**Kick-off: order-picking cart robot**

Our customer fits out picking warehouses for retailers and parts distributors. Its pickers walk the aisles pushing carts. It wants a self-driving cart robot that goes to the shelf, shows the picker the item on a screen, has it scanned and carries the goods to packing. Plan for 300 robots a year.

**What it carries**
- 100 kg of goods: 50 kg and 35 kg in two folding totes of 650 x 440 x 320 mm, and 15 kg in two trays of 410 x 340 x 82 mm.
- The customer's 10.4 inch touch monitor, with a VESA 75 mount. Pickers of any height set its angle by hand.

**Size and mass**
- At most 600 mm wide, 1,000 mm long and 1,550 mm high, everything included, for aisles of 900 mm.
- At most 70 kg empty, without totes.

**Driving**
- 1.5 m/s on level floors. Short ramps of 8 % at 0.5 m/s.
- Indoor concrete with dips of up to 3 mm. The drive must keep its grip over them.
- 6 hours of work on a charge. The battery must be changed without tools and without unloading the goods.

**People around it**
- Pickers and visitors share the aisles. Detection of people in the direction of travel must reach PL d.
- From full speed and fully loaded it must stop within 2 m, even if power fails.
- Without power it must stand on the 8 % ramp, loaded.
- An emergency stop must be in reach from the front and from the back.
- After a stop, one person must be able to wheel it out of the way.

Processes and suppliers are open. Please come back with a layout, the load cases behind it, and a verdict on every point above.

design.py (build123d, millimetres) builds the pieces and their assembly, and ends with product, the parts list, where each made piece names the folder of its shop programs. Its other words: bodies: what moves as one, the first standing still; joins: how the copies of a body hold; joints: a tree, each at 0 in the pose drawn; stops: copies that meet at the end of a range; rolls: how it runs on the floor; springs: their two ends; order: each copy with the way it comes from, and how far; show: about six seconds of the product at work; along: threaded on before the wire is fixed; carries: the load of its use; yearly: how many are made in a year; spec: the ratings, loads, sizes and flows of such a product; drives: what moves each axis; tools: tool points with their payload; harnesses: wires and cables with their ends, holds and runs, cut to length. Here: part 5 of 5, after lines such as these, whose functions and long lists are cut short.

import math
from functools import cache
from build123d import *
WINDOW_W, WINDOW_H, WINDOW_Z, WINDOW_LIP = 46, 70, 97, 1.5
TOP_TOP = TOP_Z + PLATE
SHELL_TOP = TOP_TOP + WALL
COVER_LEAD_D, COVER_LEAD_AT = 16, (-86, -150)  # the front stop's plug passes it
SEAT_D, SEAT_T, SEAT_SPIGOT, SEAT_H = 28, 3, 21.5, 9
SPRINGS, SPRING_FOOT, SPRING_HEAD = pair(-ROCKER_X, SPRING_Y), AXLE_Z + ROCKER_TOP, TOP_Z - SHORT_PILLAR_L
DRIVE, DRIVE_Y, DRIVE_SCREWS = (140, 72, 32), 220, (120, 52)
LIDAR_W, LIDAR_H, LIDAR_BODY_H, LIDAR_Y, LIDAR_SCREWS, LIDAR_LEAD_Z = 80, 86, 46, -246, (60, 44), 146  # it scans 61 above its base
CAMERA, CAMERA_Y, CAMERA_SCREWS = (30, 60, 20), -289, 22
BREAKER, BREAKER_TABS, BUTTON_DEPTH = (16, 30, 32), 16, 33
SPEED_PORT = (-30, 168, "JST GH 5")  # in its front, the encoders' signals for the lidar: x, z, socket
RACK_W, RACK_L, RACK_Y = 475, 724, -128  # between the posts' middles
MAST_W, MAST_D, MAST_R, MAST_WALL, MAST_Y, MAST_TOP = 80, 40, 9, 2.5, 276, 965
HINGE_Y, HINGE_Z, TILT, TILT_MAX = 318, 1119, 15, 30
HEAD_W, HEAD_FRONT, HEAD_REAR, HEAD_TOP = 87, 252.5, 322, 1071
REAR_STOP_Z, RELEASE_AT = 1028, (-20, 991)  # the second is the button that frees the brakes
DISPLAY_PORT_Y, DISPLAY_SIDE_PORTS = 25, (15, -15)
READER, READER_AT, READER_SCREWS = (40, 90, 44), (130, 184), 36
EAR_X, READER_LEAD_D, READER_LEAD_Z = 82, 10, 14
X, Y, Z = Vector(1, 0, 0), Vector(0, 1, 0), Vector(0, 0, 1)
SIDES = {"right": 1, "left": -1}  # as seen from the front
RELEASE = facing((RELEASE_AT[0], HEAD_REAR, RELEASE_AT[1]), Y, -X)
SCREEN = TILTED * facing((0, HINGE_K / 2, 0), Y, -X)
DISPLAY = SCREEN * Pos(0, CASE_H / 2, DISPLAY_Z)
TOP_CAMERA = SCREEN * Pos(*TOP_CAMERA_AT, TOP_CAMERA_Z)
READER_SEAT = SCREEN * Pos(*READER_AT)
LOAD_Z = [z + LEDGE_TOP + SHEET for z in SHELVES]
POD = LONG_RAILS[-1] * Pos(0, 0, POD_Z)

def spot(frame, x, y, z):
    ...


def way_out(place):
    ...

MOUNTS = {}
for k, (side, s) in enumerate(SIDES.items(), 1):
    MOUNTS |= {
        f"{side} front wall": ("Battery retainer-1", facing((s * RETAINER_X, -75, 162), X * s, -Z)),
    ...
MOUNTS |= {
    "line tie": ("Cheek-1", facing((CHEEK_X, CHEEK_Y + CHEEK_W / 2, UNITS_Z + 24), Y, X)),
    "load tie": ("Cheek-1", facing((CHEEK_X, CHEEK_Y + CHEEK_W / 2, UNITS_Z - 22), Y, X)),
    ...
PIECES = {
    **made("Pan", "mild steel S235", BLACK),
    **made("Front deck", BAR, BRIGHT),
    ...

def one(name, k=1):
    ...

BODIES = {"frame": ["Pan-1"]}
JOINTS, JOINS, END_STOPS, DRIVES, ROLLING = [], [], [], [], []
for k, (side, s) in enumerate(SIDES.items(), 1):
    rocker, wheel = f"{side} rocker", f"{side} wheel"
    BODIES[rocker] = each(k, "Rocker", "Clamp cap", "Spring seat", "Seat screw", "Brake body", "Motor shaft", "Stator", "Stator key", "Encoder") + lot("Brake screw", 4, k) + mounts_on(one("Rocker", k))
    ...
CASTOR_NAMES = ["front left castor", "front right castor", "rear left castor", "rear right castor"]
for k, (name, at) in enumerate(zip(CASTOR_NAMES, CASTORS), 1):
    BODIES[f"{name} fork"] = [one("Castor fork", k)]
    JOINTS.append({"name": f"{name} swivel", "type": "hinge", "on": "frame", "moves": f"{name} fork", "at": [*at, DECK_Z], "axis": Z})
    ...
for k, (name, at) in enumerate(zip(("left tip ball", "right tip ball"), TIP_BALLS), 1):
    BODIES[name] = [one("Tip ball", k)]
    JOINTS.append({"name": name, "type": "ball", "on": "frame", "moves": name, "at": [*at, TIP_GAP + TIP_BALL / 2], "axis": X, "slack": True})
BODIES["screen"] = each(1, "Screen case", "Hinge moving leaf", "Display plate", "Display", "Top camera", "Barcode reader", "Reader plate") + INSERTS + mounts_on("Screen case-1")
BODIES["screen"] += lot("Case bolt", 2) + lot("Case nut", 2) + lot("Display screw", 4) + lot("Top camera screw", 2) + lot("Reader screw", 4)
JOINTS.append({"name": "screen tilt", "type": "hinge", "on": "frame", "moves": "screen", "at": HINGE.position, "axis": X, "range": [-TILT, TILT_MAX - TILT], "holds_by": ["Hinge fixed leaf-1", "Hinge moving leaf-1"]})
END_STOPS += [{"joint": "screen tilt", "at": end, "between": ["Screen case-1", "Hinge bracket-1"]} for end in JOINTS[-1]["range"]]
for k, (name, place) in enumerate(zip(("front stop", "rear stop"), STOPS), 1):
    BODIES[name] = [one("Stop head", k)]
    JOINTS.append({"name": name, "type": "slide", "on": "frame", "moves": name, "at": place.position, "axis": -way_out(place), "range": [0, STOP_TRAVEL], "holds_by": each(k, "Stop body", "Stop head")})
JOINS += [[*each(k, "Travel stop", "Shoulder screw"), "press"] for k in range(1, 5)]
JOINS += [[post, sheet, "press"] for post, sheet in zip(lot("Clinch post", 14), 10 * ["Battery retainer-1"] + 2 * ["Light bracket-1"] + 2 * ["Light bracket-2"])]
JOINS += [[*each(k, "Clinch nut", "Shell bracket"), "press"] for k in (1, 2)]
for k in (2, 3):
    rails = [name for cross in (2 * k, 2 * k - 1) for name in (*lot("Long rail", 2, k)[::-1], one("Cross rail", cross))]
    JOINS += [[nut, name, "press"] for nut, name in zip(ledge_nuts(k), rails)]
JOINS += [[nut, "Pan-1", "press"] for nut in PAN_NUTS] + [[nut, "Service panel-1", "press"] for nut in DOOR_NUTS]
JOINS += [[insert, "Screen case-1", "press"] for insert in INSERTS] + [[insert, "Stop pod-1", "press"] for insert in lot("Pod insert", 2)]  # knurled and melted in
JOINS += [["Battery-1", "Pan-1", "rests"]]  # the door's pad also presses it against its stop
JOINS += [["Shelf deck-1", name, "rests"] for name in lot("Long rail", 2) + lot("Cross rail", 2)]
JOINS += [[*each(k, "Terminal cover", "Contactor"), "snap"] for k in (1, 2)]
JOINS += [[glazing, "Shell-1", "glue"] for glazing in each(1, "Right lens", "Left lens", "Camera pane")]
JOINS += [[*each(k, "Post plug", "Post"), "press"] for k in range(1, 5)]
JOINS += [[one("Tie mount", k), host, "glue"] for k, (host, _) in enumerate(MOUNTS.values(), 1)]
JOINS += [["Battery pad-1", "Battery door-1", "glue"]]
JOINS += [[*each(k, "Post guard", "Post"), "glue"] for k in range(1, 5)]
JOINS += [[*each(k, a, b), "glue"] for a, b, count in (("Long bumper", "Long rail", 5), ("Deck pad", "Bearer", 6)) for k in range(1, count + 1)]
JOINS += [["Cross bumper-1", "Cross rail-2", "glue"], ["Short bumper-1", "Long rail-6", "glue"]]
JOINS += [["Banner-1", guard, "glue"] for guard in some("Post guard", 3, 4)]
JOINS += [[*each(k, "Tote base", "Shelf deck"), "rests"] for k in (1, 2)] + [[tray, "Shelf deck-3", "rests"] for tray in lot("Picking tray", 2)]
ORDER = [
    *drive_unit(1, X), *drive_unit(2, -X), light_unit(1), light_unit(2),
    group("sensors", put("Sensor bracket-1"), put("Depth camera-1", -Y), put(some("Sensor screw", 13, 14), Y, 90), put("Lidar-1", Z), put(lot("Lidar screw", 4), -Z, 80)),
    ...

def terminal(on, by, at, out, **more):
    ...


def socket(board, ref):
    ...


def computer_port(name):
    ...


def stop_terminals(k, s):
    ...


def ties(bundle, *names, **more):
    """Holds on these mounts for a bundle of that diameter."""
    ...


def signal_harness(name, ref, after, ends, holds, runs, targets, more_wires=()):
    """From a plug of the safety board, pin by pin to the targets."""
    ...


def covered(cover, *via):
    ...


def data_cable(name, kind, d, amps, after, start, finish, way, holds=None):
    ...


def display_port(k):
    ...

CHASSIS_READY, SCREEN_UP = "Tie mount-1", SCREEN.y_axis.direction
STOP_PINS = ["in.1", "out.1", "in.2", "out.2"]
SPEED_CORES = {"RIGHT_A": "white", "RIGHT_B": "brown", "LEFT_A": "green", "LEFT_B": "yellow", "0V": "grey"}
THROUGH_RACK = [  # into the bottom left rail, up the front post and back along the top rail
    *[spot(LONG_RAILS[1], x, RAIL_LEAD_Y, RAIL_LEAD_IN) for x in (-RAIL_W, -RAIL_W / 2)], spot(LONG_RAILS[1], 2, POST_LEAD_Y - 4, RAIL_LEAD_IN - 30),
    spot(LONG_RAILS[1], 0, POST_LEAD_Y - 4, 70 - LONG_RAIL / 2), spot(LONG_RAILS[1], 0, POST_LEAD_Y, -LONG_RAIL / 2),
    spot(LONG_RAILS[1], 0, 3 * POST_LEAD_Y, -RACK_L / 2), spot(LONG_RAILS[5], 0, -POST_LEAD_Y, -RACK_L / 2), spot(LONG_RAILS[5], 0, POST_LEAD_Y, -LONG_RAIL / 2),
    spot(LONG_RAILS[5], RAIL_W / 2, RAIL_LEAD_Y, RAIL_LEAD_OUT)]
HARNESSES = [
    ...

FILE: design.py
    signal_harness("Front stop", "J6", "Stop contacts-1",  # made up on the pod, and drawn through the rack by a cord
                   {"board": {**socket("Safety board-1", "J6"), "fitted_in_place": True, "after": "@rack"}, "in": stop_terminals(1, 1), "out": stop_terminals(1, -1)},
                   ties(4.2, "stop plate", "stop cover", after="@rack") | ties(4.2, "stop pod"),
                   [covered("sleeve", "board", 58, "stop plate", 146, (-66, -140, 228), (*COVER_LEAD_AT, SHELL_TOP), "stop cover", 1408, *THROUGH_RACK, "stop pod"),
                    ["stop pod", 95, spot(POD, 39, 42, -20), spot(POD, 39.5, 28, 0), spot(POD, 32, 22, 34), "in"], ["stop pod", 60, spot(POD, 28, 44, -32), spot(POD, 24, 28, -36), "out"]], STOP_PINS),
    signal_harness("Rear stop", "J7", "Release button nut-1",
                   {"board": {**socket("Safety board-1", "J7"), "after": "@top"}, "fuse": {**socket("Power board-1", "J9"), "after": "@top"},
                    "in": {**stop_terminals(2, 1), "after": "@top"}, "out": {**stop_terminals(2, -1), "after": "@top"},
                    "release": terminal("Release button-1", "spade 2.8", spot(RELEASE, 0, 0, -BUTTON_DEPTH), -Y, row=X, pitch=8)}, ties(5, "stop side", "stop window", "stop head"),
                   [covered("sleeve", "board", 142, (-46, 25, 228), "stop side", 150, "stop window", 840, (-8, 258, 222), (-4, MAST_Y - 2, TOP_TOP), (-4, MAST_Y - 2, MAST_TOP), "stop head"),
                    *[["stop head", 72, (s * 30, 270, REAR_STOP_Z), name] for name, s in (("in", 1), ("out", -1))],
                    ["fuse", 144, (-16, 66, 224), (-64, 80, 230), "stop side"], ["stop head", 50, (-14, 264, 1014), (-22, 266, 1002), "release"]], STOP_PINS,
                   [["PUSH", "fuse.1", "release.1", "AWG22 red", 1.8], ["RELEASE", "fuse.3", "release.2", "AWG22 brown", 1.8]]),
    data_cable("Lidar data", "slim Cat6", 3.6, 0.05, CHASSIS_READY, terminal("Lidar-1", "lead", (-LIDAR_W / 2, LIDAR_Y, LIDAR_LEAD_Z), -X), computer_port("lidar"), [145, (-82, -238, 142), (-106, -200, 130)]),
    {"name": "Wheel speeds", "after": CHASSIS_READY, "holds": ties(4.7, "speed rear", "speed middle", "speed front"),
     "ends": {"drive": terminal("Servo drive-1", SPEED_PORT[2], (SPEED_PORT[0], DRIVE_Y - DRIVE[1] / 2, SPEED_PORT[1]), -Y, row=X),
              "lidar": terminal("Lidar-1", "lead", (SPEED_PORT[0], LIDAR_Y + LIDAR_W / 2, LIDAR_LEAD_Z), Y)},
     "runs": [["drive", 66, "speed rear", 96, "speed middle", 85, "speed front", 148, (SPEED_PORT[0], -120, 154), "lidar"]],
     "cables": [{"kind": "5x0.14 screened cable", "d": 4.7, "from": "drive", "to": "lidar",
                 "cores": [[f"SPEED_{net}", str(pin), str(pin), colour, 0.01] for pin, (net, colour) in enumerate(SPEED_CORES.items(), 1)]}]},
    data_cable("Depth camera", "USB cable", 3.5, 0.4, "Depth camera-1", terminal("Depth camera-1", "USB-C", (0, CAMERA_Y, WINDOW_Z), Y, row=X), {**computer_port("camera"), "after": CHASSIS_READY},
               [80, (20, -247, 98), "camera", 125, (88, -236, 112), (108, -198, 114)], ties(3.5, "camera", after=CHASSIS_READY)),
    data_cable("Screen", "USB cable", 4, 2, "@top", computer_port("screen"), terminal("Display-1", "USB-C", spot(DISPLAY, 0, DISPLAY_PORT_Y, 0), -way_out(SCREEN), row=X, exit=-SCREEN_UP),
               [145, (-102, -130, 136), (-86, -92, 144), "data front", 95, "data middle", 146, (-98, 125, 205), "data rear", 126, "data foot", 872, (6, 256, 223), (4, MAST_Y - 1, TOP_TOP), (4, MAST_Y - 2, MAST_TOP),
                "data head", 171, (0, MAST_Y, HEAD_TOP), (0, 298, 1125), "data spine", 95],
               ties(4, *[name for name in MOUNTS if name.startswith("data")]) | ties(4, "data spine", after="@screen")),
    data_cable("Top camera", "USB cable", 2.4, 0.2, "@screen", terminal("Top camera-1", "lead", spot(TOP_CAMERA, 9, 0, 3.5), -X), display_port(0), [95, spot(SCREEN, 68, 176, 14)]),
    data_cable("Barcode reader", "USB cable", 3, 0.3, "@screen", terminal("Barcode reader-1", "lead", spot(READER_SEAT, -READER[0] / 2, 0, READER_LEAD_Z), X), display_port(1),
               [115, spot(SCREEN, 94, READER_AT[1], READER_LEAD_Z), spot(SCREEN, 78, 148, 16)]),
]

SWIVELS = [f"{name} swivel" for name in CASTOR_NAMES]
PAYLOAD_KG = (50, 35, 15)  # by shelf, from the bottom

product = {
    "name": "Warehouse picking cart robot",
    "yearly": 300,
    "pieces": PIECES,
    "bodies": BODIES,
    "joins": JOINS,
    "joints": JOINTS,
    "stops": END_STOPS,
    "springs": [{"copy": one("Wheel spring", k), "from": [f"{side} rocker", [*at, SPRING_FOOT + SEAT_T]], "to": ["frame", [*at, SPRING_HEAD - SEAT_T]]}
                for k, (side, at) in enumerate(zip(SIDES, SPRINGS), 1)],
    "drives": DRIVES,
    "rolls": {"along": -Y, "wheels": ROLLING},
    "tools": [{"on": one("Shelf deck", k), "at": [0, RACK_Y, z], "payload_kg": kg} for k, (z, kg) in enumerate(zip(LOAD_Z, PAYLOAD_KG), 1)],
    "carries": [{"on": [one("Shelf deck", k)], "newtons": round(9.81 * kg)} for k, kg in enumerate(PAYLOAD_KG, 1)],
    "harnesses": HARNESSES,
    "order": ORDER,
    "show": [
        {"light": True, "seconds": 0.4},
        {"move": {"roll": 700}, "seconds": 1.8},
        {"move": {"screen tilt": TILT_MAX - TILT}, "seconds": 0.6},
        {"move": {"screen tilt": -10}, "seconds": 0.7},
        {"move": {"roll": 600, "screen tilt": 0, **{swivel: 180 for swivel in SWIVELS}}, "seconds": 0.9},
        {"move": {"roll": 0}, "seconds": 1.6},
    ],
    "spec": {"grams": 55000, "volts": 25.6, "watts": 130, "run_hours": 6, "mates": [["Screen case-1", "VESA 75"]]},
}
